**Rolling, singing puppy toy**

**Who it is for**
- Children from two years who want a pet that answers them.
- A cheap, mass-market product: cost weighs heavily in every choice.

**What it must do**
- Roll forward over smooth indoor floors, with its legs moving as it goes.
- Turn away, on the spot, from a wall before it bumps into it.
- Talk, sing and light its collar.
- Answer a touch on crown, nose, back, rump and tail, and a button on the back.
- Let a child pose the head and ears, which then stay put.

**Targets**
- At least 0.2 m/s on a level floor at 4.5 V.
- Within 230 mm long, 140 mm wide and 170 mm high in any pose; under 500 g with cells.
- Withstand 110 N down on the back, also over one side; 50 N on the middle of the back and on the crown; 45 N on an ear's tip, on a paw and sideways on the tail; 30 N forward on the tail.
- A wheel or leg held while it runs must not damage the drive.

**Power**
- Three AA cells (IEC LR6, up to 14.5 x 50.5 mm), 4.5 V.
- The compartment opens only with a tool, and its screw can't get lost.

**Standards**
- EN 71-1 and EN 62115.

**Volume**
- 200,000 a year.

**Maker**
- A toy company with moulding, plush sewing, welding, painting and assembly lines of its own, and the usual regional suppliers of metal parts, castings, rubber, packaging, motors and electronics.

**Design reasoning**

**What a two-year-old does to it**

The drive needs little power; hands set the sizes. The hardest cases are 110 N on the back over one rear wheel, 45 N on a paw, and a wheel held while the motor runs. The toy weighs about 4 N, so grip on the floor is scarce too.

**Two wheels, a castor and one motor**

Two 35 mm wheels stand under the hips and a castor under the chest, 77 mm ahead. Two motors could also steer in curves, but they add a motor, a gear train and a second bridge. The brief asks only for straight running and turning on the spot, so one motor does both: forward, the wheels turn alike; in reverse, they turn opposite ways.

About two thirds of the weight, 2.7 N, lies in front. The rear tyres can turn the dog with about 1.4 N x 0.8 x 22 mm = 25 mN m. A fixed skid would resist with 2.7 x 0.2 x 77 = 42 mN m and stop the turn. A castor on a plain 5 mm stem fails as well: 2.7 x 0.2 x 2.5 = 1.35 mN m, over 3 mm of trail and at 77 mm, asks for 35 mN m. The fork therefore swivels on a 685 ball bearing.

**A train that reverses one wheel**

Three spur stages (8:36, 10:34, 10:38) give 58:1. The right wheel has a fixed idler. The left is reached by a gear on an arm that drag swings through 42 degrees: forward it meets the axle gear, in reverse it meets a reverser.

The 130-size motor gives 1 mN m at 5,800 rpm. At 70 % efficiency that makes 1 x 58 x 0.7 = 41 mN m for both wheels, where rolling takes about 5. Lightly loaded, the wheels turn at about 145 rpm: 145 / 60 x 3.14 x 0.035 = 0.27 m/s.

Each axle gear drives through three shallow sprung dogs meant to slip at 27 to 33 mN m. Both together slip at 66 at most, below the motor's stall, estimated at 94 on the cells. The controller also cuts the motor after a second over 0.35 A, which two slipping clutches draw. One may not, and then slips until the wheel is let go, so the wear of its dogs must be tested.

Gears are moulded in acetal and nylon, unlike materials meeting in every mesh but that of swing gear and reverser. The half axles are cold headed and step from 4 to 3.5 to 3 mm, so that no piece passes over a knurl meant for another.

With 110 N over one side, about 100 N reaches one wheel. At the axle's 3 mm seat that is 100 x 2.5 / 2.65 mm³ = 94 MPa, where drawn C10C yields at about 300. The gearbox is screwed to the left body half, and ribs in both halves lie on it, so the back's load goes straight to the axles.

**Legs that swing above the floor**

Paws that touched the floor would steal grip from the tyres. The legs are rigid and hang about 2 mm clear at their lowest. A crank pin 5 mm off each wheel's centre runs in a slotted lever on the hip, 28.5 mm above the axle: asin(5 / 28.5) = 10 degrees each way. A link carries the swing to the shoulder, about 12 degrees each way.

A lug on each leg meets the end of an arc in the body and takes a push past the swing's end. Forced from that end back toward mid-swing, with the crank at a dead centre, the linkage takes it alone. For a level pull this is worst at the rear end, where the toes lie 35 mm below the shoulder and the link's lever on the shoulder is 10.1 mm, so the link pulls with 45 x 35 / 10.1 = 156 N and the crank pin sees 156 x 11.8 / 28 = 66 N. The half axle then bears 66 x 8.6 / 2.65 = 214 MPa at the wheel, against the same 300. The tightest point is the ABS key between leg and lever. A key 7.6 mm across would see 45 x 35 / 42 mm³ = 38 MPa in shear, more than ABS can be trusted with: it yields at about 40 MPa in tension, or 40 x 0.58 = 23 in shear. The key is therefore 9.5 mm across, on a 10 mm journal, and sees 45 x 35 / 82 mm³ = 19 MPa. A pull forward and up has an arm of 52 mm, from shoulder to toes: 45 x 52 / 82 = 29 MPa, too much for the key, and 318 in the axle, past its yield. A screw with a 10 mm washer head keeps the lever on it. The link is ribbed because a push at the other end compresses it.

**Cells between the wheels**

Three cells abreast need 43 mm plus walls; the bay's rear end lies between the wheel hubs, which are 36.8 mm apart. One cell therefore lies above two. This keeps the heaviest load low and between the axles, against the head's overhang. The door has four hooks and one sunk screw, kept in it by a nylon washer.

**A head that stays where it is put**

A neck motor would add cost for a movement that a hand can make. A hollow yoke tilts between the body halves, 10 degrees up and 2 down, and the head turns 10 degrees each way on it. Rubber rings give the friction: the head asks for about 28 mN m, and the tilt rings are meant to hold five times that. The yoke's 9.5 mm bore passes the head's 3-way plug, which is 7.8 x 4.5 mm, or 9.0 across its corners. Each ear turns on a pin trapped in the head's seam, against a ring of its own.

**Touch, sound and walls**

Copper foils sense through crown, back and rump; tact switches sit behind nose, tail and button. The tail's finger rests 0.7 mm off its plunger and lands on a rib before the switch's 1 mm travel is used, so that a hard push doesn't crush the switch. A 23 mm speaker sounds down through the castor's housing. An infrared emitter in a black sleeve and a 38 kHz receiver look out of the chest; the sleeve keeps direct light from the receiver.

**Shells and how they are made**

At this volume moulds pay, and moulded ABS gives bearings, bosses and slots at no extra operation. Body walls are 2 mm and limbs 1.8, with 0.6 to 1 degree of draft on most ribs and bosses. The body parts on its middle plane, so neck and tail can be trapped between its halves. Leg and tail shells are ultrasonically welded, which leaves no screw in their skin. The collar is clear red polycarbonate, lit by four lamps. Battery contacts are stamped and plated; springs are coiled. Motor, speaker, switches, bearing, shafts, connectors, rubber rings and screws are bought.

**Wires, assembly and service**

Leads are soldered on the bench and end in nine plugs on one main board. The 3-, 4- and 5-way plugs can't be swapped; the six 2-way ones can, and must be checked. The head's leads are tied to a post inside it.

The left half lies in a nest with its legs fitted. The gearbox goes in sideways, the belly pan from below, then boards, back panel, tail and head sideways, and all leads are plugged in. The right half closes on them with four screws, two more hold the pan to it, and the ears are glued on. Body and head can be unscrewed; welded legs and glued ears are replaced whole.

**Check against the brief**

- Speed: met by calculation, 0.27 m/s at 4.5 V against 0.2. Tired cells bring it down to an estimated 0.18.
- Size: met. About 200 mm long of 230, 120 across the paws of 140 and 150 high of 170; a raised head or swung ear adds a few millimetres.
- Mass: met by estimate, about 420 g of 500, where 380 was aimed at; to be weighed.
- 110 N on the back: the axle holds by calculation; shells and joints are to be tested.
- 45 N on a paw: missed. The leg's key holds by calculation when the toes are pulled level forward from the rear end of the swing, with 19 MPa in shear against about 23, but not forward and up, with 29; the axle then sees 318 against about 300. The key must grow or be of a stronger plastic and the axle be thicker at the wheel, then both be proved by a pull test. A push backward is to be tested.
- Loads on back panel, crown, ears and tail: to be tested. A press on the crown can tip the dog on to its front paws.
- Held wheel or leg: to be tested; it rests on the clutches' slip torque.
- Walls: missed by estimate for dark ones, to be tested for others. A mid-toned wall should be seen about 140 mm ahead, a dark one only about 30. The nose reaches some 55 mm ahead of the emitter, so it touches a dark wall first: more emitter current must carry the range past that and the braking distance.
- Touch zones, button, sound, collar, moving legs and turning on the spot: provided; to be tested.
- Posing: provided; the rings' friction is to be tested.
- Cells and locked door: met; two of the largest cells, 29 mm, lie in 30.6, all three with their ribbon stand 26.8 high in 27.0, and their length leaves 3.4 for the spring.
- Smooth floors: met, but 2 mm under the paws rules out carpet.
- EN 71-1 and EN 62115: to be tested.
- Volume: suited to moulding. Cost: not costed; parts, moulds and labour must be priced before release.

design.py (build123d, millimetres) builds the pieces and their assembly, and ends with product, the parts list, where each made piece names the folder of its shop programs. Its other words: bodies: what moves as one, the first standing still; joins: how the copies of a body hold; joints: a tree, each at 0 in the pose drawn; holds_by: the pair that keeps a setting, or hand, or load; stops: copies that meet at the end of a range; loops: pins that close a linkage; couples: gears, screws, belts and cables; followers: pushed along until they touch; rolls: how it runs on the floor; springs: their two ends; cables: drawn only; order: each copy with the way it comes from, and how far; show: about six seconds of the product at work; along: threaded on before the wire is fixed; in_place: wound, tied or threaded where it sits; yearly: how many are made in a year; spec: the ratings, loads, sizes and flows of such a product; turn: leaves its place by turning; drives: what moves each axis. Part 1 of 4:

FILE: design.py
"""Rolling, singing puppy toy: moulded ABS shells round a one-motor swing-gear drive.

Shells that part on the dog's middle plane, gears and levers are built in side view: X to the tail,
Y up, Z out to the dog's left. The head's pieces have X from chin to crown and Z out of the face.
"""
import math
from functools import cache
from itertools import accumulate

from build123d import *


# ---------------------------------------------------------------- mouldings in general
WALL, THIN, RIB = 2.0, 1.8, 1.3  # body and head; limbs and covers; ribs
DRAFT, LEAST_DRAFT, SHUT_OFF = 1, 0.6, 4  # the last where the mould's halves shut on each other
GATE_ROOM = 0.4  # depth of a flat or pocket that clears a gate's vestige
PLAY, SLIP, GAP, LEAD_IN = 0.25, 0.2, 0.15, 0.3  # running clearance; clearance of pegs and pockets; joint line round a let-in piece; chamfer on pins and journals
LIP_HEIGHT, LIP_FROM = 1.2, 0.95  # stepped lip in the seams
SCREW, PILOT, BOSS, SCREW_HOLE = 2.6, 2, 5.4, 2.9  # 2.6 x 8 tapping screws
SMALL_SCREW, SMALL_PILOT, SMALL_BOSS, SMALL_HOLE = 2.2, 1.7, 4.6, 2.5  # 2.2 x 6.5 tapping screws
WELL, WELL_TUBE, WELL_FLOOR, WELL_ROUND = 5.8, 8.4, 1.8, 0.3
WASHER_HEAD, LEG_WASHER_HEAD = 8, 10  # the latter covers the key's socket in a leg's lever
DIRECTOR, BOND_LINE = (0.7, 0.1, 0.4), 0.09  # energy director of a welded seam: foot, tip, height; the layer into which it melts

# ---------------------------------------------------------------- body
# Rows: point on the back line, point on the belly line, half width, fullness; a tip at each end.
BODY = [(-37, 83), (-6, 94, -53, 57, 30, 2), (4, 88, -51, 45, 35, 2), (8, 84.5, -46, 29, 36, 2.1), (13, 84, -31, 16.5, 36, 2.25),
        (18, 83.5, -8, 10, 36, 2.3), (27, 84.3, 18, 8.5, 36.5, 2.4), (41, 87.5, 41, 9, 38, 2.3), (57, 91, 60, 11, 39.5, 2.3),
        (72, 89.5, 76, 18, 37.5, 2.25), (86, 82.5, 89, 27, 30, 2.15), (96, 69, 97, 39, 19, 2.1), (99.3, 54)]
SHOULDER, HIP = (-3, 46.5), (63.5, 46)
SEAT, SEAT_D, SEAT_FLARE = 34.5, (26, 32), 2  # dished seat behind each leg
JOURNAL, JOURNAL_KEY, JOURNAL_BOSS = 10, (9.5, 6.75), 13  # key: across its round, across its flats
STOP_LUG, STOP_RADIUS = 6, 10  # a lug on each leg runs in an arc in its seat and takes a child's force off the linkage
BODY_WELLS = [((70, 82), 8), ((4, 77.5), 6), ((-34, 39.7), 13), ((89, 39.5), 6)]
COLLAR_AT, COLLAR_LEAN = (-27, 70.5), 38
RIM_R, RIM_FOOT, RIM_TOP = 33.2, 5.4, 4.7
COLLAR_R, COLLAR_HALF, COLLAR_WALL, COLLAR_PEG = 38.2, 5.2, 1.3, 4
STUD_R, STUD_RING, STUDS = 4, 36.9, 6
LAMP_SPREAD, LAMP_SEAT, LAMP_LEADS = 11, 28.6, 0.8  # four lamps in the rim
BUTTON_X, BUTTON_D, BUTTON_TOP, BUTTON_SEAT = 13.5, 8, 88, 81.2
PANEL = [(20.5, 0), (22.5, 8), (30.5, 13.5), (39, 12.3), (51, 15), (61, 11.4), (65.4, 0)]  # half of its outline
PANEL_LUGS = [(31, 13.3, 77.6), (49.5, 14.9, 81.9)]  # x, the panel's edge, underside
LUG, LUG_WIDTH, LUG_REACH = 1.5, 5, 3
PANEL_LUG, PANEL_LUG_WIDTH = 2, 7
BEZEL_HALF, BEZEL_Z = 13.5, (24, 36)
BEZEL_LUG_X, BEZEL_LUG_Z = -37.6, 30
EYE_Y, EYE_Z, EYE_FRONT, EYE_BACK, SLEEVE = 5.3, 31.6, -47.2, -39.3, 7.3
SENSOR_BOARD_X, SENSOR_BOARD, SENSOR_SCREW_Z = -36.8, 1.2, 27.8
SENSOR_PADS = [(8, 27.4), (5, 27.2), (-5, 27.2), (-8, 27.4)]
RECEIVER = (4, 5, 4)  # 38 kHz receiver module
EMITTER_SLEEVE, SLEEVE_BULGE = (3, 5, 10), (3.7, 5.5, 2)  # black rubber tube: bore, outside, length; the same where the emitter's flange stretches it
BOARD_X, BOARD_HALF, BOARD_Z, BOARD = (9, 45), 22.5, 71.2, 1.6
BOARD_RIBS, BOARD_NOTCH, BOARD_GUIDE = (16, 38), 1.5, (0.9, 6)  # guide: its grip on the rear edge, its end from the middle
# JST PH sockets under the main board: ways, x, y, turn. The sensor's has a spare way, so that it can't be swapped with the pan's
SOCKETS = {"motor": (2, 41.3, -13.5, 90), "left lamps": (2, 21.5, -18, 0), "tail": (2, 41.3, -5, 90), "rump": (2, 41.3, 3.5, 90), "back": (2, 41.3, 12, 90), "right lamps": (2, 21.5, 18, 0),
           "head": (3, 12.5, 10, 90), "sensor": (5, 12.5, -10, 90), "pan": (4, 31, -18, 0)}
PH_PITCH, PH_DEPTH, PH_HEIGHT, PH_MATED, WIRE = 2, 4.5, 6, 8, 1
FOIL_D, FOIL = 12, 0.1  # touch electrodes
RUMP_FOIL = ((95.1, 47.5, 9.5), (-1, 0.18, -0.2))  # centre and facing of its land
PANEL_FOIL = ((52, 0, 87.3), (0.2, 0, -1))
CROWN_FOIL = ((37, 0, 18.3), (-0.75, 0, -0.66))

# ---------------------------------------------------------------- head
HEAD_AT, HEAD_PITCH = (-58, 103), 54
HEAD_HALF, HEAD_SAG, CHIN = 47.5, 7.5, -49.5  # the seam is an arc from chin to crown
# Rows: along the seam, face, back, half width, fullness.
HEAD = [(-45.7, 19, -15.5, 24, 2.2), (-38, 27.3, -26.7, 35, 2.22), (-24, 32.3, -35.2, 42.3, 2.27), (-8, 31.5, -42, 43.7, 2.2),
        (10, 30.2, -42.5, 40.5, 2.05), (25, 29, -38.2, 35, 2.05), (37, 23.5, -28.5, 25.5, 2.05), (44.5, 13, -16, 14, 2.05)]
HEAD_WELLS, HEAD_JOINT = [(33, 19), (33, -19), (-37, 19), (-37, -19)], 4
NECK_X, NECK_END, NECK_R, NECK_TAPER, NECK_BLEND = -6.5, -52, 25.8, 5, 3.5
NECK_JOURNAL, NECK_BORE, NECK_RING, NECK_PINS, NECK_TURN = 12.5, 9.5, 13, 12, 10  # the bore passes the head's plug
TIE_POST, TIE_AT, TIE = (3, 17), (10, 11), (2.5, 1)  # the head's leads are tied to a post on the neck's floor: across, high; aside, above the floor; the tie's section
YOKE, YOKE_RIB, YOKE_HUB, TRUNNION, TRUNNION_Y = 2.5, (3, 8, 1.2), 15.5, 6, (27.5, 32.5)  # rib: thick, deep, root radius; trunnion: from its flange to its end
NOD, NOD_STOP = (-10, 2), 19.5  # degrees, up and down; how far from the trunnions the neck's floor lands on its stops
NOSE_X, NOSE_FLOOR, NOSE_TRAVEL, NOSE_POSTS = -19.5, 24.5, 0.8, 11.5
# Rows: along the face, half width, height.
NOSE = [(-14.5, 0), (-12.5, 8.5, 7.4), (-7, 15.5, 11), (2, 19.7, 12.2), (9, 17.5, 11.3), (13, 10.5, 8), (14.5, 0)]
NOSE_SPRING = (13.5, 0.6, 7.5)  # outside, wire, fitted length
NOSE_SWITCH_Z, NOSE_GAP = 17.7, 0.15
EAR = [(-3, 9), (3.5, 7, -9, 5.3, 4.5, 2.2), (10.5, -5.5, -9, -5.5, 6.5, 2.2), (15, -20, -8, -17, 8, 2.2), (17.7, -35, -12.3, -29, 9, 2.2),
       (15.3, -46.5, -13.5, -42.5, 8, 2.2), (9.3, -53, -8, -51.5, 4.5, 2.2), (1, -55)]
EAR_X, EAR_Y, EAR_CROWN, EAR_BOW = 24.5, 44.2, -38, 125  # its rim bows over the cheek
EAR_RIB, EAR_PIN, EAR_CORE, EAR_SPIGOT, EAR_BOSS = (25.5, 28), 7, 3, (7.2, 29.3, 39.5), 10.8  # spigot: across, from, to
EAR_WEB_X, EAR_WEB_END = 3.7, -22  # the webs that carry a pull on the ear into its boss: the outer two from the middle one; their end
EAR_SWING, EAR_RANGE = (23, 0), (-96, 26)  # from hanging plumb: as the left and the right ear are set; where they meet the face
CORD, SQUEEZED = 1.5, 1.22  # friction rings at the ears and under the neck
TRUNNION_CORD, TRUNNION_SQUEEZED = 2, 1.6  # those on the trunnions hold five times the head's 28 mN m

# ---------------------------------------------------------------- legs and tail
LEG_SEAM = 41.5
# Lobes about the pivot: centre, half length, half width, tilt, outer and inner thickness, toe radius, fullness.
FRONT_LEG = dict(
    lobes=((-1.7, -4.2, 20.6, 17.7, 45, 16, 6.2, 0, 2.3), (-11, -16, 21, 12.8, 64, 13.3, 5, 0, 2.2), (-22, -33, 15.3, 9.7, 5, 12.5, 9, 0, 2.8),
           (-34, -32.7, 9.5, 9.5, 0, 6.5, 6.5, 0, 2.3), (-29, -34, 11.5, 8.4, 3, 15, 14, 6.5, 2.3)),
    spine=((-31, -33), (-12, -29), (-1, -3)), heading=(20, 55), splay=0.1, pegs=((5, 7), (-22, -33)), pose=-10, lever=-60, stop=100)
HIND_LEG = dict(
    lobes=((-1.3, 3.7, 23.3, 18, 25, 15, 6.2, 0, 2.2), (-7, -6, 17, 14.3, 95, 13.7, 5, 0, 2.1), (-4.4, -17.7, 16.4, 14.5, 0, 13, 5, 0, 2.45),
           (-5, -32.8, 18, 7.7, -4, 13.2, 8.5, 0, 3.1), (-25, -29, 9.7, 9.3, 0, 6.5, 6.5, 0, 2.3), (-18.5, -30.7, 13.3, 7.8, -7, 15.7, 11.3, 6.5, 2.3)),
    spine=((-21, -30), (6, -39), (0, 3)), heading=(22, 82), splay=0.04, pegs=((8, 11), (-14, -31)), pose=3, lever=90, stop=45)
PEG, PEG_BOSS = 2, 4.2  # locating pegs in welded shells
TAIL = [(61.5, 111), (64.7, 116.6, 64.7, 103.5, 5.8, 2), (73, 118.4, 71, 100, 8.6, 2), (85, 114.6, 77.4, 97, 8.7, 2), (94.3, 105.7, 81, 93.4, 7.7, 2),
        (98.3, 92, 82.5, 89, 7, 2), (95.2, 79, 82.4, 84, 6.2, 2), (90, 72, 82, 76, 4, 2), (85, 71)]
TAIL_ROOT, TAIL_SLOPE, TAIL_FLOOR = (88.3, 81.8), -40, 3
TAIL_PIVOT, TAIL_PIN, TAIL_SHANK, TAIL_BORE, TAIL_TRAVEL = (84, 76), 5.6, 9.4, 4.6, 5
FINGER_X, FINGER_TIP_X, FINGER_KNEE, FINGER_END, FINGER_HALF = (79.8, 87), (81.2, 85.6), 65, 56, 4.4
TAIL_SWITCH_Y, TAIL_GAP, TAIL_SPRING_Y, TAIL_SPRING = 60.3, 0.7, 67.8, (4, 0.3, 5.5)
SWITCH, SWITCH_BODY, SWITCH_TOP, PLUNGER, SWITCH_LEGS = 6, 3.5, 6, 3.2, (4.5, 9)  # 6 x 6 x 6 soft tact switch; legs: pitch, span
# The nose's and the tail's switch each stand on the head of a small T-shaped board, whose tongue has the pads and a screw hole
KEY_BOARD, KEY_HEAD, KEY_TONGUE, KEY_PADS, KEY_SCREW = 1.2, (9, 13), (13, 8), (5.6, 2), 10
BUTTON_TRAVEL = 0.9  # until the button lands on the switch's case
BUTTON_FLANGE = 1.2

# ---------------------------------------------------------------- belly pan
PAN = [(-33, 0), (-29.8, 10), (-22, 17.8), (-8.4, 22.4), (9.3, 24.8), (25, 25.1), (36, 24.7), (47.5, 24), (58, 22.5), (67, 16), (72, 0)]  # half of its outline
PAN_BOTTOM, BELLY_SEAM, PAN_END, PAN_WALL = 12.4, 16, 44, 1.4
PAN_SCREWS_X, PAN_SCREW_Y, PAN_SCREW_SEAT, PAN_WELL, PAN_BLOCK = (4, 36.2), 20.1, 17.4, 5.3, 8  # two screws go up into two blocks of each body half
BAY_X, BAY_HALF, BAY_MOUTH, BAY_SHOULDER, BAY_NECK, BAY_ROOF = (-5.9, 49.6), 15.3, 11, 28.5, 7.5, 40.3  # three AA cells (IEC LR6)
CELL_D, CELL_LENGTH, CELL_Y, CELL_Z, TOP_CELL_Z = 14.3, 50.3, 8, 20.5, 32.7
CONTACT, CONTACT_FOOT, TANG, TANG_Y, TANG_LEG, TANG_R = 0.4, 15.3, 3, (-11, 2), 2, 0.2  # tang: of the end contact, of the bridge
PIP, PIP_Y = (1.8, 0.8), 9.55  # a pip meets a cell's plus or centres a spring; the lower ones stand aside, so that the top cell passes between their springs
DIVIDER_Y, CONTACT_LIP = -4.05, (0.9, 0.65)  # the rib between two contacts; the lips over their edges: thick, wide
CAP_ROOM, DIVIDER_HEIGHT = 3.7, (0.7, 1.2)  # from a cell's axis, for a plus cap of up to 5.5 (IEC LR6); the rib on the front and on the rear wall
RIBBON, RIBBON_X = (8, 0.15), 21
DOOR, DOOR_RIB, DOOR_SWING, DOOR_GATE = 1.8, 3.2, 25, 3
DOOR_HOOKS, HOOK_WIDTH, HOOK_REACH, HOOK_Z = (-2.1, 10.1, 30, 42.2), 3.4, 1.5, (15.2, 16.7)  # they pass notches in the bay's left wall and lie on the pan's floor
DOOR_SCREW, DOOR_SCREW_SEAT, DOOR_CUP, DOOR_CUP_SLOPE = (22, 18.8), 15.5, 7.8, 22
KEEPER = (4.5, 0.5)  # the washer that keeps that screw in the door
SLIDER, SLIDER_AT, SLIDER_Z, SLIDER_TRAVEL, KNOB = (12.7, 6.6, 6.4), (20, -20.5), 17.2, 2.5, (2.9, 5)  # slide switch
CASTOR_X, TOWER_R, TOWER_Z, TOWER_ROOF = -16.5, 10.5, 7.5, 14.5
CASTOR_D, CASTOR_WIDTH, CASTOR_TRAIL, CASTOR_TOP = 11, 4, 3, 21.2
SWIVEL_BORE, SWIVEL_D, SWIVEL_WIDTH, SWIVEL_RINGS = 5, 11, 5, (6.9, 9.1)
PAN_LUG_X, PAN_LUG_Y, PAN_LUG_Z = -12, (17.5, 20.5), 21  # lugs that pass the castor's load to the body
CASTOR_CHEEK = (2.4, 4)
SKID_AT, SKID_D, SKID_Z, SKID_BLEND = (-10.6, 13.3), 7.4, 4.5, 3
GUARD_X, GUARD_Y, GUARD_Z = (31, 43.5), (16.1, 24.1), 3  # box ahead of the right wheel
SPEAKER_X, SPEAKER_Z, SPEAKER_D, SPEAKER_RIM, MAGNET_D, CLAMP_Y = -19.5, 24, 23, 2.2, 12, 14.9

# ---------------------------------------------------------------- drive, all but the wheels
WHEEL_D, TYRE_SEAT, TYRE_Z, TYRE_RIBS = 35, 29, (19.4, 25), 36
TYRE_STRETCH, HUB_RIBS, HUB_TABS, HUB_TAB = 0.6, 12, 6, (0.9, 3.4, 1)  # tab: proud of the seat, wide, thick
WHEEL_HUB = (19.7, 26.2)
AXLE = (HIP[0], WHEEL_D / 2)
ARCH_R = 19.5
MODULE, BACKLASH, SHIFT = 0.5, 0.08, 0.3
PINION_TEETH, FIRST_TEETH, SECOND_TEETH, SMALL_TEETH, IDLER_TEETH, AXLE_TEETH = 8, 36, 34, 10, 18, 38
TRAIN_ANGLE, MOTOR_ANGLE = 60, 107
CASE_HALF, CASE_WALL, CASE_HUB = 13, 1.4, 19.5
SHAFT, SHAFT_LENGTH, GEAR_HUB, GEAR_PLAY = 2, 30, 6.5, 0.08
AXLE_HEAD, AXLE_GEAR_SEAT, AXLE_JOURNAL, AXLE_WHEEL_SEAT, AXLE_Z = 6, 4, 3.5, 3, (0.1, 25.2)
STEADY_HUB, STEADY_SPOKE, STEADY_SPOKES = 9.5, (4, 2.4), (220, 270, 320)
TIGHT = 0.03  # holes for knurled pins and axles
MESH_Z, FIRST_Z, SECOND_Z = (6.3, 9.3), (-12.7, -10.1), (-5.1, -2.6)
FIRST_GATE_R = 4  # the first gear's gate from its axis
MOTOR_D, MOTOR_FLATS, MOTOR_LENGTH, MOTOR_TAGS, MOTOR_FACE = 20, 15, 25, 7.7, -8  # 130 size
CASE_SCREWS, CASE_MOUNTS = [(78, 14.3), (53.5, 58.5), (69.5, 71)], [(51, 47), (85, 49)]
MOUNT_POST, MOUNT_DEPTH = 5.6, (2, 5)  # how deep the left half's screw bosses and the right half's posts stand in the gearbox
MOUNT_WEB, MOUNT_FEET, SADDLE = 1.5, [(51, 36), BODY_WELLS[3][0]], (68.65, 9)  # saddle: its underside, its end from the middle
WIRE_FORK, FORK_PEG = (6.5, -5), 2.2  # on the motor's hood
CLUTCH_D, DOG_RING, DOG, DOGS = 14, 4.5, (3, 1, 0.7), 3  # dog: foot, top, height; its flank lies 55 degrees off the axis
CLUTCH_SPRING = (5.4, 0.5, 4.2)
SWING_SPRING = (3.2, 0.25, 3.2)  # its drag, which carries the swing arm over, is more than five times what the arm's weight asks
CRANK, CRANK_PIN, CRANK_TIP, SLOT_LEAD_IN = 5, 4.6, (2, 31.3), 0.8
LEVER_Z, LEVER_HUB_Z, LEG_PLAY = (27, 29.5), 25, 0.1
LINK, LINK_WIDTH, LINK_PIN, LINK_RIB = 2, 5.5, 4, (1.6, 5, 7)  # rib: thick, deep, from the eyes
SHOULDER_ARM, HIP_ARM = 11, 13.5


# ================================================================ places that follow from the sizes
def polar(at, r, angle):
    return at[0] + r * math.cos(math.radians(angle)), at[1] + r * math.sin(math.radians(angle))


def bearing(a, b):
    return math.degrees(math.atan2(b[1] - a[1], b[0] - a[0]))


def centres(*teeth):
    return MODULE * sum(teeth) / 2


def corner(a, b, opposite):
    """The angle of a triangle between its sides a and b."""
    return math.degrees(math.acos((a * a + b * b - opposite * opposite) / (2 * a * b)))


def shoulder_turn(hip_turn):
    """How far the link turns the shoulder for a turn of the hip."""
    pin = polar(HIP, HIP_ARM, HIND_LEG["lever"] + hip_turn)
    return bearing(SHOULDER, pin) - corner(SHOULDER_ARM, math.dist(SHOULDER, pin), math.dist(SHOULDER_PIN, HIP_PIN)) - FRONT_LEG["lever"]


def facing(land):
    return Plane(land[0], z_dir=land[1])


TO_IDLER, SWING_ARM = centres(AXLE_TEETH, IDLER_TEETH), centres(SMALL_TEETH, IDLER_TEETH)
IDLER = polar(AXLE, TO_IDLER, TRAIN_ANGLE)
SECOND = polar(IDLER, SWING_ARM, TRAIN_ANGLE)
FIRST = polar(SECOND, centres(SECOND_TEETH, SMALL_TEETH), MOTOR_ANGLE)
MOTOR = polar(FIRST, centres(FIRST_TEETH, PINION_TEETH), MOTOR_ANGLE)
TO_REVERSER = SWING_ARM + centres(IDLER_TEETH, IDLER_TEETH)
REVERSER = polar(AXLE, TO_IDLER, TRAIN_ANGLE + corner(TO_IDLER, TO_IDLER + SWING_ARM, TO_REVERSER))
SWING = corner(TO_REVERSER, TO_IDLER + SWING_ARM, TO_IDLER)
SHOULDER_PIN, HIP_PIN = polar(SHOULDER, SHOULDER_ARM, FRONT_LEG["lever"]), polar(HIP, HIP_ARM, HIND_LEG["lever"])
HIP_SWING = [s * math.degrees(math.asin(CRANK / (HIP[1] - AXLE[1]))) for s in (-1, 1)]
SHOULDER_SWING = sorted(map(shoulder_turn, HIP_SWING))
AXLE_NECK = MESH_Z[0] - CLUTCH_SPRING[2]  # the underside of its head
COLLAR_PEG_X = STUD_RING * math.cos(math.tau / STUDS)
SWING_GEAR_LIFT = 0.2  # its spring holds the swing gear against the arm
SEAM_R = (HEAD_HALF ** 2 + HEAD_SAG ** 2) / (2 * HEAD_SAG)
YOKE_TOP = NECK_END - PLAY
NOD_AT = polar(polar(HEAD_AT, NECK_X, HEAD_PITCH), YOKE_TOP - YOKE, HEAD_PITCH + 90)
CELL_SPRING = (4.4, 0.4, BAY_X[1] - BAY_X[0] - 2 * CONTACT - PIP[1] - CELL_LENGTH)
BAY_SIDE = BAY_HALF + PAN_WALL + PLAY  # outside, at the hooks
PAN_SCREWS, PAN_SEAT = [(x, s * PAN_SCREW_Y) for s in (-1, 1) for x in PAN_SCREWS_X], PAN_SCREW_SEAT + THIN
SKIDS, CLAMP_SCREWS = [(SKID_AT[0], s * SKID_AT[1]) for s in (-1, 1)], [(SPEAKER_X, s * CLAMP_Y) for s in (-1, 1)]
TIE_REACH = TIE_POST[0] / 2 + WIRE / 2 + SLIP  # from the post to the leads
TAIL_BOARD_X = FINGER_TIP_X[1] + TAIL_GAP + SWITCH_TOP

SIDE, FLIP = Rot(90, 0, 0), Rot(180, 0, 0)
IN_COLLAR = Pos(*COLLAR_AT) * Rot(0, 0, COLLAR_LEAN)
IN_HEAD = Pos(HEAD_AT[0], 0, HEAD_AT[1]) * Rot(0, -HEAD_PITCH, 0)
AT_TAIL_ROOT, AT_TAIL_PIVOT = [Pos(*at) * Rot(0, 0, TAIL_SLOPE) for at in (TAIL_ROOT, TAIL_PIVOT)]
ALONG_X, ALONG_Y = Rot(0, 90, 0), Rot(-90, 0, 0)


# ================================================================ features
def join(*solids):
    add(list(solids))


def cut(*solids):
    add(list(solids), mode=Mode.SUBTRACT)


def keep(solid):
    add(solid, mode=Mode.INTERSECT)


def lean(z0, z1, draft):
    return abs(z1 - z0) * math.tan(math.radians(draft))


def rod(at, d, z0, z1, draft=DRAFT):
    """A boss, or the pin that forms a hole: d across at its tip z0, growing with the draft toward z1."""
    tip = Plane((*at, z0), x_dir=(0.8, 0.6, 0), z_dir=(0, 0, z1 - z0))
    return Solid.make_cone(d / 2, d / 2 + lean(z0, z1, draft), abs(z1 - z0), tip) if draft else Solid.make_cylinder(d / 2, abs(z1 - z0), tip)


def spigot(at, d, z0, z1, draft=DRAFT):
    """A pin or journal with a lead-in at its tip z0."""
    pin = rod(at, d, z0, z1, draft)
    return pin.chamfer(LEAD_IN, None, [pin.edges().filter_by(GeomType.CIRCLE).sort_by(Axis.Z)[-1 if z0 > z1 else 0]])


def funnel(at, d, z0, z1):
    """The lead-in of a bore that is d across at z0 and has its mouth at z1."""
    return rod(at, d, z0, z1, 35)


def level_edges(shape, z):
    return shape.edges().filter_by_position(Axis.Z, z - 0.01, z + 0.01)


def rounded(solid, r, z):
    """A wall or pocket whose end at z is rounded all round."""
    return solid.fillet(r, level_edges(solid, z))


def mouths(shell, wells):
    """The edges in which screw wells run out into a shell's skin."""
    return [edge for edge in shell.edges().filter_by(GeomType.BSPLINE) if any(math.dist(tuple(edge @ 0.5)[:2], at) < WELL_TUBE / 2 for at in wells)]


def hole(at, d, z0, z1):
    """The pin that forms a hole from z1 down to z0, d across halfway along."""
    return rod(at, d - lean(z0, z1, DRAFT), z0, z1)


def prism(face, z0, z1):
    return Solid.extrude(Pos(0, 0, z0) * face, (0, 0, z1 - z0))


def bar(xs, ys, z0, z1, draft=DRAFT):
    """A rib or pocket: xs by ys at its tip z0, growing with the draft toward z1."""
    (x0, x1), (y0, y1) = sorted(xs), sorted(ys)
    ends = [Wire.make_polygon([(x0 - g, y0 - g, z), (x1 + g, y0 - g, z), (x1 + g, y1 + g, z), (x0 - g, y1 + g, z)]) for z, g in ((z0, 0), (z1, lean(z0, z1, draft)))]
    return Solid.make_loft(ends, ruled=True) if draft else Solid.make_box(x1 - x0, y1 - y0, abs(z1 - z0), Plane((x0, y0, min(z0, z1))))


def wedge(xs, ys, z0, z1):
    """A rib or window beside which the mould's halves shut: its face at the first of xs has the usual draft, the others lean more."""
    return (bar(xs, ys, z0, z1, SHUT_OFF) & bar((xs[0], 2 * xs[1]), about(sum(ys) / 2, 40), z0, z1)).solid()


def slot(xs, ys, floor, mouth):
    """A slot across a rib, flared at its mouth."""
    return bar(xs, ys, floor, mouth - 1, 0), bar(xs, ys, mouth + 1, mouth - 1, 28)


def about(middle, width):
    return middle - width / 2, middle + width / 2


def above(z):
    return bar(about(0, 400), about(0, 400), z, z + 200, 0)


def band(circles, grow=0, z=0):
    """The outline of a band laid anticlockwise round circles (x, y, r)."""
    ways = [bearing(a, b) - math.degrees(math.acos((a[2] - b[2]) / math.dist(a[:2], b[:2]))) for a, b in zip(circles, [*circles[1:], circles[0]])]
    edges = []
    for c, after, come, go in zip(circles, [*circles[1:], circles[0]], [ways[-1], *ways], ways):
        arc = [(*polar(c, c[2] + grow, come + (go - come) % 360 * k / 2), z) for k in range(3)]
        edges += [Edge.make_three_point_arc(*arc), Edge.make_line(arc[2], (*polar(after, after[2] + grow, go), z))]
    return Wire(edges)


def plate(circles, z0, z1, grow=0, draft=0):
    if draft:
        return Solid.make_loft([band(circles, grow, z0), band(circles, grow + lean(z0, z1, draft), z1)], ruled=True)
    return prism(Face(band(circles, grow)), z0, z1)


def flatted(d, flats, z0, z1, draft=0):
    """A round with two flats along X."""
    return (rod((0, 0), d, z0, z1, draft) & bar(about(0, 2 * d), about(0, flats), z0, z1, draft)).solid()


def arc_slot(radius, angles, width, z0, z1):
    with BuildSketch() as arc:
        SlotArc(Edge.make_circle(radius, start_angle=angles[0], end_angle=angles[1]), width)
    return prism(arc.sketch.face(), z0, z1)


def teeth(count, shift=0):
    """Outline of an involute spur gear of 20 degrees, with a tooth on +X. In a shifted pair the wheel takes all the backlash, so that the pinion keeps its tip land."""
    pitch, pressure, thinning = centres(count), math.radians(20), BACKLASH * (1 - shift / SHIFT)
    base, root, tip = pitch * math.cos(pressure), pitch - MODULE * (1.25 - shift), pitch + MODULE * (1 + shift)

    def half(r):
        roll = math.acos(base / max(r, base))
        return math.degrees((math.pi / 2 + 2 * shift * math.tan(pressure)) / count - thinning / (2 * pitch) + math.tan(pressure) - pressure - math.tan(roll) + roll)

    start, edges = base if base > root + 0.1 else root, []
    for k in range(count):
        at = lambda r, way, more=0: polar((0, 0), r, 360 * (k + more) / count + way * half(r))
        for way in (-1, 1):
            edges.append(Edge.make_three_point_arc(at(start, way), at((start + tip) / 2, way), at(tip, way)))
            if start > root:
                edges.append(Edge.make_line(at(root, way), at(start, way)))
        edges += [Edge.make_line(at(tip, -1), at(tip, 1)), Edge.make_three_point_arc(at(root, 1), at(root, 0, 0.5), at(root, -1, 1))]
    return Face(Wire(edges))


# ================================================================ sculpted skins
def curve(ts, values, odd):
    """A cubic spline through values; at the tips of a body, sizes run out straight (odd) and centres level."""
    steps = [b - a for a, b in zip(ts, ts[1:])]
    rates = [(b - a) / h for a, b, h in zip(values, values[1:], steps)]
    slopes = [0.0] * len(ts)
    for _ in range(30):
        for i in range(1, len(steps)):
            slopes[i] = (steps[i] * (3 * rates[i - 1] - slopes[i - 1]) + steps[i - 1] * (3 * rates[i] - slopes[i + 1])) / (2 * (steps[i] + steps[i - 1]))
        if odd:
            slopes[0], slopes[-1] = (3 * rates[0] - slopes[1]) / 2, (3 * rates[-1] - slopes[-2]) / 2

    def at(t):
        k = sum(t > s for s in ts[1:-1])
        u, h = (t - ts[k]) / steps[k], steps[k]
        return (1 + 2 * u) * (1 - u) ** 2 * values[k] + u * (1 - u) ** 2 * h * slopes[k] + u * u * (3 - 2 * u) * values[k + 1] + u * u * (u - 1) * h * slopes[k + 1]

    return at


def sections(rows):
    """Point (t along, turn round) on a body whose sections pass through rows (A, B, half width, fullness[, shift of the widest line])."""
    rows = [(*rows[0], *rows[0], 0, *rows[1][5:]), *rows[1:-1], (*rows[-1], *rows[-1], 0, *rows[-2][5:])]
    sizes = [((ax + bx) / 2, (ay + by) / 2, half, (ax - bx) / 2, (ay - by) / 2, n, sum(shift)) for ax, ay, bx, by, half, n, *shift in rows]
    run = [0, *accumulate(math.dist(p[:2], q[:2]) + math.dist(p[2:4], q[2:4]) + 2 * math.dist(s[:3], t[:3]) for p, q, s, t in zip(rows, rows[1:], sizes, sizes[1:]))]
    laws = [curve([r / run[-1] for r in run], column, k in (2, 3, 4)) for k, column in enumerate(zip(*sizes))]
    section = cache(lambda t: [law(t) for law in laws])

    def point(t, turn):
        x, y, half, dx, dy, n, shift = section(t)
        c, s = math.cos(math.radians(turn)), math.sin(math.radians(turn))
        r = (abs(c) ** n + abs(s) ** n) ** (-1 / n)
        across = r * c + shift * (1 - (r * c) ** 2)
        return Vector(x + dx * across, y + dy * across, half * r * s)

    return point


def lofted(rings, tolerance):
    """A solid under a smooth surface through open rings of points."""
    for ring in (rings[0], rings[-1]):
        middle = sum(ring, Vector()) / len(ring)
        normal = sum(((a - middle).cross(b - middle) for a, b in zip(ring, ring[1:])), Vector()).normalized()
        ring[:] = [p - normal * (p - middle).dot(normal) for p in ring]
    surface = Face.make_surface_from_array_of_points(rings, tol=tolerance, min_deg=3)
    first, last, one, other = surface.edges().sort_by(SortBy.LENGTH)
    ends = [Face(Wire([e, Edge.make_line(e @ 1, e @ 0)])) for e in (first, last)]
    return Solid(Shell([surface, Face.make_surface_from_curves(one, other.reversed()), *ends]))


def skin(rows, wall=0, toward=90, lift=lambda y: 0):
    """The body of rows, less a wall all round; true on the side toward that turn (0: A, 90: +Z, 180: B) and somewhat past its parting."""
    point = sections(rows)

    def inside(t, turn):
        p = point(t, turn)
        normal = (point(t + 1e-4, turn) - p).cross(point(t, turn + 0.01) - p).normalized()
        p -= normal * wall * math.copysign(1, normal.dot(2 * p - point(t, turn + 180) - p))
        return p + Vector(0, 0, lift(p.Y))

    return lofted([[inside(0.008 + 0.984 * i / 71, toward + 6 * k) for k in range(-21, 22)] for i in range(72)], 0.03)


def rim(rows, turn=0):
    """Points round the parting line of a body."""
    point = sections(rows)
    return [point(k / 40, turn) for k in range(40)] + [point(1 - k / 40, turn + 180) for k in range(40)]


def inset(points, by):
    """The face inside a smooth closed line through points, seen along Z, drawn in by so much."""
    line = Edge.make_spline([(p[0], p[1]) for p in map(tuple, points)], periodic=True)
    anticlockwise = math.copysign(1, sum((line @ (k / 60)).cross(line % (k / 60)).Z for k in range(60)))
    moved = [line @ (k / 90) + Vector(0, 0, anticlockwise * by).cross(line % (k / 90)) for k in range(90)]
    return Face(Wire([Edge.make_spline(moved, periodic=True)]))


def limb(leg, side, wall=0):
    """A leg, less a wall all round: its lobes flow together. True on the outer (1) or inner (-1) side of its seam."""
    lobes = [(x, y, a - wall, b - wall, *polar((0, 0), 1, tilt), *rest) for x, y, a, b, tilt, *rest in leg["lobes"]]

    def within(x, y, z):
        total = 0
        for cx, cy, a, b, c, s, outer, inner, toe, n in lobes:
            thick = outer if z > 0 else inner
            r, u, v = toe or thick, (x - cx) * c + (y - cy) * s, (y - cy) * c - (x - cx) * s
            total += (abs(u / a) ** n + abs(v / b) ** n + (max(abs(z) - thick + r, 0) / (r - wall)) ** n + 1e-6) ** (-20 / n)
        return total > 1

    def reach(t, cone, turn):
        x, y = [(1 - t) ** 2 * p + 2 * t * (1 - t) * q + t * t * r for p, q, r in zip(*leg["spine"])]
        (ahead, out), (across, up) = polar((0, 0), 1, cone), polar((0, 0), 1, turn)
        ux, uy = polar((0, 0), 1, leg["heading"][0] * (1 - t) + leg["heading"][1] * t)
        dx, dy, dz, near, far = ux * ahead - uy * out * across, uy * ahead + ux * out * across, 0.65 * side * out * up, 0, 40
        while far - near > 0.002:
            r = (near + far) / 2
            near, far = (r, far) if within(x + dx * r, y + dy * r, dz * r) else (near, r)
        return Vector(x + dx * r, y + dy * r, dz * r - leg["splay"] * (y + dy * r))

    stations = [(0, 176 - 86 * k / 24) for k in range(24)] + [(k / 44, 90) for k in range(44)] + [(1, 90 - 86 * k / 14) for k in range(15)]
    rings = [[reach(t, cone, 5 * k) for k in range(-6, 43)] for t, cone in stations]
    for _ in range(4):  # creases become fillets
        rings = [list(r) for r in zip(*[[line[0], *((a + b * 2 + c) / 4 for a, b, c in zip(line, line[1:], line[2:])), line[-1]] for line in rings])]
    return lofted(rings, 0.07)


# ================================================================ body halves
def beyond_collar(level):
    return IN_COLLAR * Rot(LEAST_DRAFT - 90, 0, 0) * above(level)


@cache
def body_form(wall):
    """The body with its neck rim and leg seats, less a wall all round."""
    with BuildPart() as form:
        add(skin(BODY, wall))
        cut(beyond_collar(-RIM_FOOT - wall))
        join(IN_COLLAR * ALONG_Y * rod((0, 0), 2 * (RIM_R - wall * THIN / WALL), -RIM_FOOT - WALL - 1, RIM_TOP + 5 * wall, 0))
        cut(*[Solid.make_cone(d / 2 + wall / 4, d / 2 + wall / 4 + 8 * SEAT_FLARE, 8, Plane((*at, SEAT - wall))) for at, d in zip((SHOULDER, HIP), SEAT_D)])
    return form.part


def plan(half_outline, by):
    """The outline of a let-in piece, the same on both sides, drawn in by so much."""
    half = Edge.make_spline(half_outline, tangents=[(0, 1, 0), (0, -1, 0)], scale=False)
    return inset([half @ (k / 40) for k in range(40)] + [(p.X, -p.Y) for p in (half @ (1 - k / 40) for k in range(40))], by)


def body_windows():
    """Openings on the seam: back panel, button, tail, chest bezel, and room for the belly pan."""
    low, high = BEZEL_Z[0] - GAP, BEZEL_Z[1] + GAP
    return [ALONG_Y * prism(plan(PANEL, -GAP), 80.5, 100),
            ALONG_Y * rod((BUTTON_X, 0), BUTTON_D + 2 * PLAY, BUTTON_SEAT - 0.5, 92, 0),
            AT_TAIL_PIVOT * ALONG_Y * plate([(u, 0, TAIL_SHANK / 2 + PLAY) for u in (-0.6, 0)], 2.5, 10),
            prism(Face(Wire.make_polygon([(-56, low), (-33, low), (-41, high), (-56, high)])), -3, BEZEL_HALF + GAP),
            ALONG_Y * prism(plan(PAN, -GAP), 5, 21)]


def tail_block_face():
    return FINGER_X[1] + (TAIL_PIVOT[1] - FINGER_KNEE) * math.tan(math.radians(TAIL_TRAVEL))


def pan_pilots():
    """The holes for the belly pan's screws, which a slide forms from below."""
    return [ALONG_Y * hole((x, -PAN_SCREW_Y), PILOT, PAN_SEAT + PAN_BLOCK - 1, PAN_SEAT - 6) for x in PAN_SCREWS_X]


def nod_stops():
    """The ribs on which the neck's floor lands: one at the throat, and one at the nape that leans on a screw's boss."""
    on_floor = lambda x, turn, depth=0: polar(polar(NOD_AT, x, HEAD_PITCH + turn), YOKE + PLAY - 1.25 - depth, HEAD_PITCH + turn + 90)
    ends = (on_floor(-NOD_STOP, NOD[1]), on_floor(-NOD_STOP, NOD[1], 15)), (on_floor(NOD_STOP, NOD[0]), BODY_WELLS[1][0])
    return [plate([(*at, 1.1) for at in pair], 12, 40, draft=DRAFT) for pair in ends]


def body_half(right):
    """Either half, built on the left."""
    case_side, boss_end = CASE_HALF + CASE_WALL, LEVER_Z[1] + LEG_PLAY
    post_end, tail_boss_end = case_side - MOUNT_DEPTH[right], FINGER_HALF + PLAY
    ring_seat, ring_end = TRUNNION + 2 * TRUNNION_SQUEEZED, TRUNNION_Y[0] + PLAY
    spring_end, (key_low, key_high) = FINGER_X[1] + TAIL_SPRING[2], about(TAIL_SWITCH_Y, KEY_HEAD[0] + SLIP)
    board_z, (grip, guide_end) = (BOARD_Z - 0.05, BOARD_Z + BOARD + GAP), BOARD_GUIDE
    below_collar = beyond_collar(-RIM_FOOT - WALL - 1.5)
    with BuildPart() as room:
        add(body_form(WALL))
        if not right:
            cut(facing(RUMP_FOIL) * rod((0, 0), FOIL_D + 8, 0, -4, 0))
            # the channel in which the main board stands upright until the body is closed
            cut(bar((BOARD_X[1] - grip + 0.2, BOARD_X[1] + 1.5), (board_z[0] - 1.4, board_z[1] + 1.4), guide_end, 40, LEAST_DRAFT)
                - bar((BOARD_X[1] - 3, BOARD_X[1] + 0.05), board_z, 41, BOARD_HALF, 0) - bar((BOARD_X[1] - 3, BOARD_X[1] + 0.05), board_z, BOARD_HALF, 0, LEAST_DRAFT))
        # bearings of the legs, the neck yoke and the tail; screw bosses or wells
        cut(*[rod(at, JOURNAL_BOSS, boss_end, 40) for at in (SHOULDER, HIP)], rod(NOD_AT, ring_seat + 3.6, ring_end, 40), rod(TAIL_PIVOT, TAIL_PIN + 3.2, tail_boss_end, 30))
        cut(*[rod(at, WELL_TUBE, -meet, 40) if right else rod(at, BOSS, meet, 40) for at, meet in BODY_WELLS])
        # the gearbox's two mounts with their webs, and the saddle that lies on it and takes a load on the back straight to the wheels
        cut(*[spigot(at, MOUNT_POST, post_end, 42) for at in CASE_MOUNTS])
        cut(*[plate([(*at, MOUNT_WEB / 2) for at in ends], case_side + SLIP / 2, 42, draft=LEAST_DRAFT) for ends in zip(CASE_MOUNTS, MOUNT_FEET)],
            bar(about(BODY_WELLS[0][0][0], MOUNT_WEB), (SADDLE[0], BODY_WELLS[0][0][1]), SADDLE[1], 42, LEAST_DRAFT))
        # ribs for the neck's stops, the main board, the lugs of panel, bezel and pan, the button's flange and the tail's rest
        cut(*nod_stops())
        cut(*[bar(about(x, RIB), (BOARD_Z - 2.5, BOARD_Z + BOARD + 2), BOARD_HALF - 3.5, 40) for x in BOARD_RIBS],
            *[bar(about(x + s * (PANEL_LUG_WIDTH / 2 - 1), RIB), (z - 1.9, 95), edge + 0.8, 40) for x, edge, z in PANEL_LUGS for s in (-1, 1)],
            *[bar((-50, BEZEL_LUG_X + LUG + 1.9), about(BEZEL_LUG_Z + s * 1.65, RIB), BEZEL_HALF + 0.8, 40) for s in (-1, 1)],
            bar(about(PAN_LUG_X, WALL), (PAN_LUG_Z + GAP, PAN_LUG_Z + 8), PAN_LUG_Y[0], 40),
            bar(about(BUTTON_X, BUTTON_D + 1.5), (BUTTON_SEAT + 0.15, 90), -2, 20),
            bar((FINGER_X[0] - 3, FINGER_X[0] - 0.06), (FINGER_KNEE + 2, TAIL_PIVOT[1] - 4.5), -0.2, 40))
        cut(bar((FINGER_X[0] - 1.5, FINGER_X[0] + 0.7), (TAIL_PIVOT[1] - 5, TAIL_PIVOT[1] - 1), FINGER_HALF + 0.6, 40))
        # two ribs round the tail's spring, which stop its finger, and one under its switch board
        cut(bar((tail_block_face() + 0.02, 100), (key_high - 0.9, TAIL_SPRING_Y + 3.4), -0.2, 40) - bar((87, spring_end - 0.7), about(TAIL_SPRING_Y, 2.4), 41, -1),
            bar((TAIL_BOARD_X - 1.6, 100), (key_low - 1.2, key_low + 1.2), KEY_TONGUE[1] / 2 + PLAY, 40))
        if right:  # rebate for the lip
            join(prism(inset(rim(BODY), LIP_FROM) - inset(rim(BODY), WALL + 0.3), -1, LIP_HEIGHT + 0.2) - below_collar)
    with BuildPart() as half:
        add(body_form(0))
        keep(above(0))
        cut(room.part)
        if right:
            join(*[rod(at, WELL_TUBE, -meet, 0) for at, meet in BODY_WELLS])
            cut(*[rod(at, WELL, WELL_FLOOR - meet, 45) for at, meet in BODY_WELLS])
            fillet(mouths(half, [at for at, _ in BODY_WELLS]), WELL_ROUND)
            cut(*[rod(at, SCREW_HOLE, -meet - 1, WELL_FLOOR - meet + 1, 0) for at, meet in BODY_WELLS])
        else:
            join(prism(inset(rim(BODY), LIP_FROM + 0.1) - inset(rim(BODY), WALL - 0.1), -LIP_HEIGHT, 0) - below_collar)
            cut(*[hole(at, PILOT, meet + 9, meet - 1) for at, meet in BODY_WELLS])
        cut(*[hole(at, PILOT, post_end + 14, post_end - 1) for at in CASE_MOUNTS])
        cut(rod(AXLE, 2 * ARCH_R, 50, -5))
        for window in body_windows():
            cut(window)
        # the blocks to which the belly pan is screwed
        join(*[(bar(about(x, BOSS - 0.2), (PAN_SEAT + 0.05, PAN_SEAT + PAN_BLOCK), PAN_SCREW_Y - BOSS / 2, 40, LEAST_DRAFT) & body_form(WALL / 2)).solid() for x in PAN_SCREWS_X])
        cut(*pan_pilots())
        for at, leg, swing in ((SHOULDER, FRONT_LEG, SHOULDER_SWING), (HIP, HIND_LEG, HIP_SWING)):
            cut(rod(at, JOURNAL + PLAY, boss_end, SEAT + 1, LEAST_DRAFT), Pos(*at) * arc_slot(STOP_RADIUS, [leg["stop"] + turn for turn in swing], STOP_LUG + 0.4, SEAT - WALL - 1, SEAT + 1))
        cut(rod(NOD_AT, TRUNNION + PLAY, TRUNNION_Y[1] + 0.5, ring_end, 0), rod(NOD_AT, ring_seat, ring_end + TRUNNION_CORD + 0.7, ring_end, 0),
            Solid.make_cone(ring_seat / 2 + 0.5, ring_seat / 2, 0.5, Plane((*NOD_AT, ring_end))))
        cut((hole(TAIL_PIVOT, TAIL_PIN + GAP, 25, 1) & body_form(WALL)).solid(), funnel(TAIL_PIVOT, TAIL_PIN + 0.3, tail_boss_end + 0.9, tail_boss_end))
        # slots in the ribs
        cut(*[solid for x in BOARD_RIBS for solid in slot(about(x, 3), board_z, BOARD_HALF - BOARD_NOTCH + SLIP, BOARD_HALF - 3.5)])
        cut(*[solid for x, edge, z in PANEL_LUGS for solid in slot(about(x, PANEL_LUG_WIDTH + 0.4), about(z + PANEL_LUG / 2, PANEL_LUG + SLIP), edge + LUG_REACH + SLIP, edge + 0.8)],
            *slot(about(BEZEL_LUG_X + LUG / 2, LUG + SLIP), about(BEZEL_LUG_Z, LUG_WIDTH + 0.4), BEZEL_HALF + LUG_REACH + SLIP + GATE_ROOM, BEZEL_HALF + 0.8))
        # pockets for the tail's switch board and spring
        board_x = about(TAIL_BOARD_X + KEY_BOARD / 2, KEY_BOARD + SLIP)
        cut(bar(board_x, (key_low, key_high), KEY_HEAD[1] / 2 + SLIP / 2, -1, 0), slot(board_x, (key_low, key_low + 2), 0, KEY_TONGUE[1] / 2 + PLAY)[1])
        cut(bar((87, spring_end), about(TAIL_SPRING_Y, TAIL_SPRING[0] + 0.4), TAIL_SPRING[0] / 2 + 0.2, -1, 0))
        # holes in the rim for the collar's pegs and the lamps
        cut(*[IN_COLLAR * rod((s * x, 0), d + SLIP, 22, 40, 0) for x, d in ((COLLAR_PEG_X, COLLAR_PEG), (LAMP_SPREAD, 3)) for s in (-1, 1)])
    return half.part


def make_body_left():
    return body_half(right=False)


def make_body_right():
    return mirror(body_half(right=True), Plane.XY)

def collar_ring(wall):
    """Half of the collar's band about Y, less a wall."""
    inner = RIM_R + GAP
    with BuildPart() as ring:
        with BuildSketch():
            with Locations((inner, 0)):
                Ellipse(COLLAR_R - inner - wall, COLLAR_HALF - wall)
            Rectangle(2 * (inner - wall), 4 * COLLAR_HALF, mode=Mode.SUBTRACT)
        revolve(axis=Axis.Y, revolution_arc=-180)
    return ring.part


def make_collar_half():
    """Studded, and hollow for the lamps' light."""
    with BuildPart() as collar:
        add(collar_ring(0))
        join(*[Rot(0, -360 * k / STUDS, 0) * Pos(STUD_RING, 0, 0) * Rot(0, 0, 180) * Solid.make_sphere(STUD_R) for k in range(STUDS // 2 + 1)])
        keep(above(0))
        cut(collar_ring(COLLAR_WALL))
        join(*[spigot((s * COLLAR_PEG_X, 0), COLLAR_PEG - 0.1, 25.5, 33.3, LEAST_DRAFT) for s in (-1, 1)])  # pegs behind the studs
    return collar.part


@cache
def body_skin(wall, toward):
    """Back (0) or belly (180) of the body, upright."""
    return SIDE * skin(BODY, wall, toward)


def make_back_panel():
    with BuildPart() as room:
        add(body_skin(WALL, 0))
        cut(facing(PANEL_FOIL) * rod((0, 0), FOIL_D + 12, 0, -4, 0))  # land for the electrode
        cut(*[bar(about(x, PANEL_LUG_WIDTH), (s * (edge - 2.2), s * (edge + 2)), z, 95, SHUT_OFF) for x, edge, z in PANEL_LUGS for s in (-1, 1)])
    with BuildPart() as panel:
        add(Solid.make_loft([Pos(0, 0, z) * plan(PANEL, lean(77, z, DRAFT)).outer_wire() for z in (77, 93)], ruled=True))
        keep(body_skin(0, 0))
        cut(room.part)
        join(*[bar(about(x, PANEL_LUG_WIDTH - 0.4), (s * (edge - 1), s * (edge + LUG_REACH)), z, z + PANEL_LUG, 0) for x, edge, z in PANEL_LUGS for s in (-1, 1)])  # lugs
    return panel.part


def make_back_button():
    height, socket = BUTTON_TOP - BUTTON_SEAT, BOARD_Z + BOARD + SWITCH_TOP - BUTTON_SEAT
    with BuildPart() as button:
        add(rod((0, 0), BUTTON_D - 0.15, height, 0))
        fillet(button.edges().sort_by(Axis.Z)[-1], BUTTON_D / 2 - 0.5)
        # flange, and the skirt that sits over the switch's plunger
        join(rod((0, 0), BUTTON_D + 2, -BUTTON_FLANGE, 0, 0), rod((0, 0), PLUNGER + 2.6, socket + SWITCH_BODY - SWITCH_TOP + BUTTON_TRAVEL, -BUTTON_FLANGE))
        cut(rod((0, 0), PLUNGER + SLIP, socket, socket - 2, 0), rod((0, 0), PLUNGER - 0.8, height - 2.2, socket))
    return button.part


def make_chest_bezel():
    """Flush plate with a round sleeve that holds the infrared emitter and a slotted one for the receiver; it is drawn along X."""
    along, receiver_front = Plane.YZ.location, SENSOR_BOARD_X - RECEIVER[2] - 0.3

    def sleeves(more, tip, root):
        """Their rear or their front ends."""
        return (along * rod((EYE_Y, EYE_Z), SLEEVE + more, tip[0], root[0]), along * bar(about(-EYE_Y, SLEEVE - 1.4 + more), about(EYE_Z, SLEEVE + more), tip[1], root[1]))

    with BuildPart() as room:
        add(body_skin(WALL, 180))
        cut(along * rod((0, SENSOR_SCREW_Z), SMALL_BOSS, SENSOR_BOARD_X, -50), *sleeves(0.25, (EYE_BACK, receiver_front), (-50, -50)),
            along * plate([(0, SENSOR_SCREW_Z, 1.7), (EYE_Y, EYE_Z, 1.7)], EYE_BACK, -50, draft=DRAFT),
            *[along * wedge((s * (BEZEL_HALF - 1.5), s * (BEZEL_HALF + 1)), about(BEZEL_LUG_Z, LUG_WIDTH), BEZEL_LUG_X + LUG, -50) for s in (-1, 1)])
    with BuildPart() as bezel:
        add(along * bar(about(0, 2 * BEZEL_HALF - 0.3), (BEZEL_Z[0] + 0.1, BEZEL_Z[1] - 0.1), -50, SENSOR_BOARD_X + 0.1))
        keep(body_skin(0, 180))
        cut(room.part)
        join(*sleeves(0, (EYE_FRONT, EYE_FRONT), (EYE_BACK - 1, receiver_front - 1)))
        join(*[along * bar((s * (BEZEL_HALF - 1), s * (BEZEL_HALF + LUG_REACH)), about(BEZEL_LUG_Z, LUG_WIDTH - 0.4), BEZEL_LUG_X, BEZEL_LUG_X + LUG, 0) for s in (-1, 1)])  # lugs
        cut(along * rod((EYE_Y, EYE_Z), 5.1, EYE_FRONT - 2, EYE_BACK + 1), along * plate([(-EYE_Y, EYE_Z - 1, 1.55), (-EYE_Y, EYE_Z + 1, 1.55)], EYE_FRONT - 2, EYE_BACK + 1, draft=DRAFT),
            along * hole((0, SENSOR_SCREW_Z), SMALL_PILOT, SENSOR_BOARD_X - 6, SENSOR_BOARD_X + 1))
    return bezel.part


# ================================================================ head
def seam_z(x):
    return SEAM_R - HEAD_SAG - math.sqrt(SEAM_R ** 2 - x * x)


def face_side(shift=0):
    """All that lies on the face's side of the head's seam."""
    return Solid.make_cylinder(SEAM_R, 300, Plane((0, -150, SEAM_R - HEAD_SAG + shift), x_dir=(0, 0, 1), z_dir=(0, 1, 0)))


HEAD_ROWS = [(CHIN, seam_z(CHIN)), *[(x, face, x, back, half, n, (2 * seam_z(x) - face - back) / (face - back)) for x, face, back, half, n in HEAD], (HEAD_HALF, 0)]
NOSE_ROWS = [NOSE[0], *[(x, half, x, -half, height, 2.5) for x, half, height in NOSE[1:-1]], NOSE[-1]]
EAR_AT = (EAR_X, seam_z(EAR_X))


@cache
def head_form(wall, rear):
    with BuildPart() as form:
        add(SIDE * skin(HEAD_ROWS, wall, 180 * rear))
        if rear:
            join(rod((NECK_X, 0), 2 * (NECK_R - wall), NECK_END + wall, -20, NECK_TAPER))
            fillet(form.faces().filter_by(GeomType.CONE).edges().filter_by(GeomType.BSPLINE), NECK_BLEND + wall)
    return form.part


def head_rim(by):
    return inset([(p.X, p.Z) for p in rim(HEAD_ROWS, 90)], by)


def ear_ribs(way):
    """The bearings of the ears' pins in the face (1) or the rear shell (-1), each tied to the wall by a web."""
    return [bar(about(EAR_X, width), (s * EAR_RIB[0], s * end), EAR_AT[1] + way * start, way * 40) for s in (-1, 1) for width, end, start in ((EAR_PIN + 4.6, EAR_RIB[1], -1), (RIB, 45, EAR_BOSS / 2 + 1.1))]


def ear_holes():
    return [SIDE * rod(EAR_AT, d + 0.4, s * y0, s * y1, 0) for s in (-1, 1) for d, y0, y1 in ((EAR_PIN, 24, EAR_SPIGOT[1]), (EAR_BOSS, *EAR_SPIGOT[1:]))]


def nose_pocket(grow, z):
    ends = [Pos(NOSE_X, 0, level) * inset(rim(NOSE_ROWS), -grow - lean(z, level, DRAFT)).outer_wire() for level in (z, 40)]
    return Solid.make_loft(ends, ruled=True)


def make_face_shell():
    with BuildPart() as room:
        add(head_form(WALL, False))
        join(prism(head_rim(LIP_FROM), -12, 5) - face_side(LIP_HEIGHT + 0.2))
        cut(nose_pocket(PLAY + THIN, NOSE_FLOOR - THIN), facing(CROWN_FOIL) * rod((0, 0), FOIL_D + 8, 0, -4, 0))
        cut(*[rod(at, BOSS, HEAD_JOINT, 35) for at in HEAD_WELLS], *ear_ribs(1))
        # the boss for the switch board, and two cheeks that keep it from turning
        cut(rod((NOSE_X + KEY_SCREW, 0), SMALL_BOSS, NOSE_SWITCH_Z, NOSE_FLOOR),
            *[bar(about(NOSE_X + KEY_SCREW - 1, 5), about(s * (KEY_TONGUE[1] + RIB + 0.3) / 2, RIB), NOSE_SWITCH_Z - KEY_BOARD, NOSE_FLOOR) for s in (-1, 1)])
    with BuildPart() as face:
        add(head_form(0, False))
        keep(face_side())
        cut(room.part)
        cut(nose_pocket(PLAY, NOSE_FLOOR))
        join(rod((NOSE_X, 0), NOSE_SPRING[0] - 2 * NOSE_SPRING[1] - 0.5, NOSE_FLOOR + 2, NOSE_FLOOR, 0))  # seat of the spring
        cut(rod((NOSE_X, 0), NOSE_SPRING[0] - 4.5, NOSE_FLOOR, NOSE_FLOOR + 3, 0), hole((NOSE_X + KEY_SCREW, 0), SMALL_PILOT, NOSE_FLOOR - 1, NOSE_SWITCH_Z - 1))
        cut(rod((NOSE_X, 0), PLUNGER + 1, 20, NOSE_FLOOR + 1, 0), *[rod((NOSE_X, y), BOSS + 2 * PLAY, 20, NOSE_FLOOR + 1, 0) for y in (-NOSE_POSTS, NOSE_POSTS)])
        cut(*[hole(at, PILOT, HEAD_JOINT + 11, HEAD_JOINT - 1) for at in HEAD_WELLS], *ear_holes())
    return face.part


def neck_slot(way):
    """The arc in which a pin of the yoke limits the head's turn."""
    return Pos(NECK_X, 0) * arc_slot(NECK_PINS, about(way, 2 * NECK_TURN), BOSS + 0.1, NECK_END - 1, NECK_END + WALL + 1)


def make_rear_head_shell():
    with BuildPart() as room:
        add(head_form(WALL, True))
        fillet(level_edges(room, NECK_END + WALL), WALL / 2)
        cut(*[rod(at, WELL_TUBE, HEAD_JOINT, -40) for at in HEAD_WELLS], *ear_ribs(-1))
    with BuildPart() as shell:
        add(head_form(0, True))
        cut(face_side())
        cut(room.part)
        join(*(prism(head_rim(LIP_FROM + 0.1) - head_rim(WALL - 0.1), -12, 5) & face_side(-0.5) - face_side(LIP_HEIGHT)).solids())
        join(*[(rod(at, WELL_TUBE, HEAD_JOINT, -40) & face_side()).solid() for at in HEAD_WELLS])
        cut(*[rod(at, WELL, HEAD_JOINT - WELL_FLOOR, -45) for at in HEAD_WELLS])
        fillet(mouths(shell, HEAD_WELLS), WELL_ROUND)
        cut(*[rod(at, SCREW_HOLE, HEAD_JOINT + 1, HEAD_JOINT - 3, 0) for at in HEAD_WELLS], *ear_holes())
        cut(rod((NECK_X, 0), NECK_JOURNAL + 0.4, NECK_END - 1, NECK_END + 3, 0), neck_slot(0), neck_slot(180))
        join(spigot((NECK_X, TIE_AT[0]), TIE_POST[0], NECK_END + WALL + TIE_POST[1], NECK_END + WALL))
    return shell.part


def make_nose():
    post_end, seat = -NOSE_TRAVEL - THIN, NOSE_SPRING[2] - NOSE_TRAVEL
    pusher_end = NOSE_SWITCH_Z + SWITCH_TOP + NOSE_GAP - NOSE_FLOOR - NOSE_TRAVEL
    with BuildPart() as room:
        add(skin(NOSE_ROWS, THIN))
        cut(rod((0, 0), NOSE_SPRING[0] + 0.3, seat, 15) - rod((0, 0), NOSE_SPRING[0] - 2.7, 15, seat))
    with BuildPart() as nose:
        add(skin(NOSE_ROWS))
        keep(above(0))
        cut(room.part)
        cut(bar((NOSE[-1][0] - GATE_ROOM, 20), about(0, 30), 0, 15))  # flat for the gate, deep in the face's pocket
        join(*[(rod((0, y), BOSS, post_end, 15) & skin(NOSE_ROWS, THIN / 2).fuse(rod((0, y), 8, post_end, 1, 0))).solid() for y in (-NOSE_POSTS, NOSE_POSTS)])
        join((rod((0, 0), 2.6, pusher_end, 15) & skin(NOSE_ROWS, THIN / 2)).solid())
        cut(*[hole((0, y), PILOT, post_end + 11, post_end - 1) for y in (-NOSE_POSTS, NOSE_POSTS)])
    return nose.part


def ear_lift(y):
    return EAR_Y - EAR_BOW + math.sqrt(EAR_BOW ** 2 - (y - EAR_CROWN) ** 2)


def under_ear(shift=0):
    """All that lies on the head's side of the ear's rim."""
    return Solid.make_cylinder(EAR_BOW, 200, Plane((-100, EAR_CROWN, EAR_Y - EAR_BOW + shift), x_dir=(0, 0, -1), z_dir=(1, 0, 0)))


def ear_spigot(play):
    across, start, end = EAR_SPIGOT
    return Rot(0, 0, 90) * flatted(across + 2 * play, across - 0.8 + 2 * play, end + 5 * play, start - play, DRAFT)


def make_ear_left():
    """About its pin; Z counts from the head's middle."""
    with BuildPart() as room:
        add(skin(EAR, THIN, lift=ear_lift))
        cut(bar(about(0, 30), about(0, RIB), 38, 50), bar(about(0, RIB), (EAR_WEB_END, 12), 41.5, 55), bar(about(0, RIB), (-9, 12), 38.5, 42))  # webs round the boss
        cut(*[bar(about(s * EAR_WEB_X, RIB), (EAR_WEB_END, 0), 38, 55, LEAST_DRAFT) for s in (-1, 1)])
    with BuildPart() as ear:
        add(skin(EAR, lift=ear_lift))
        cut(under_ear())
        cut(room.part)
        join((rod((0, 0), EAR_BOSS - 0.2, EAR_SPIGOT[1], 50) & skin(EAR, THIN / 2, lift=ear_lift).fuse(under_ear(0.3))).solid())  # boss
        cut(ear_spigot(0.1))
    return ear.part


def ear_pin_core():
    return rod((0, 0), EAR_CORE, EAR_SPIGOT[2] - THIN, EAR_RIB[0] - 6, LEAST_DRAFT)
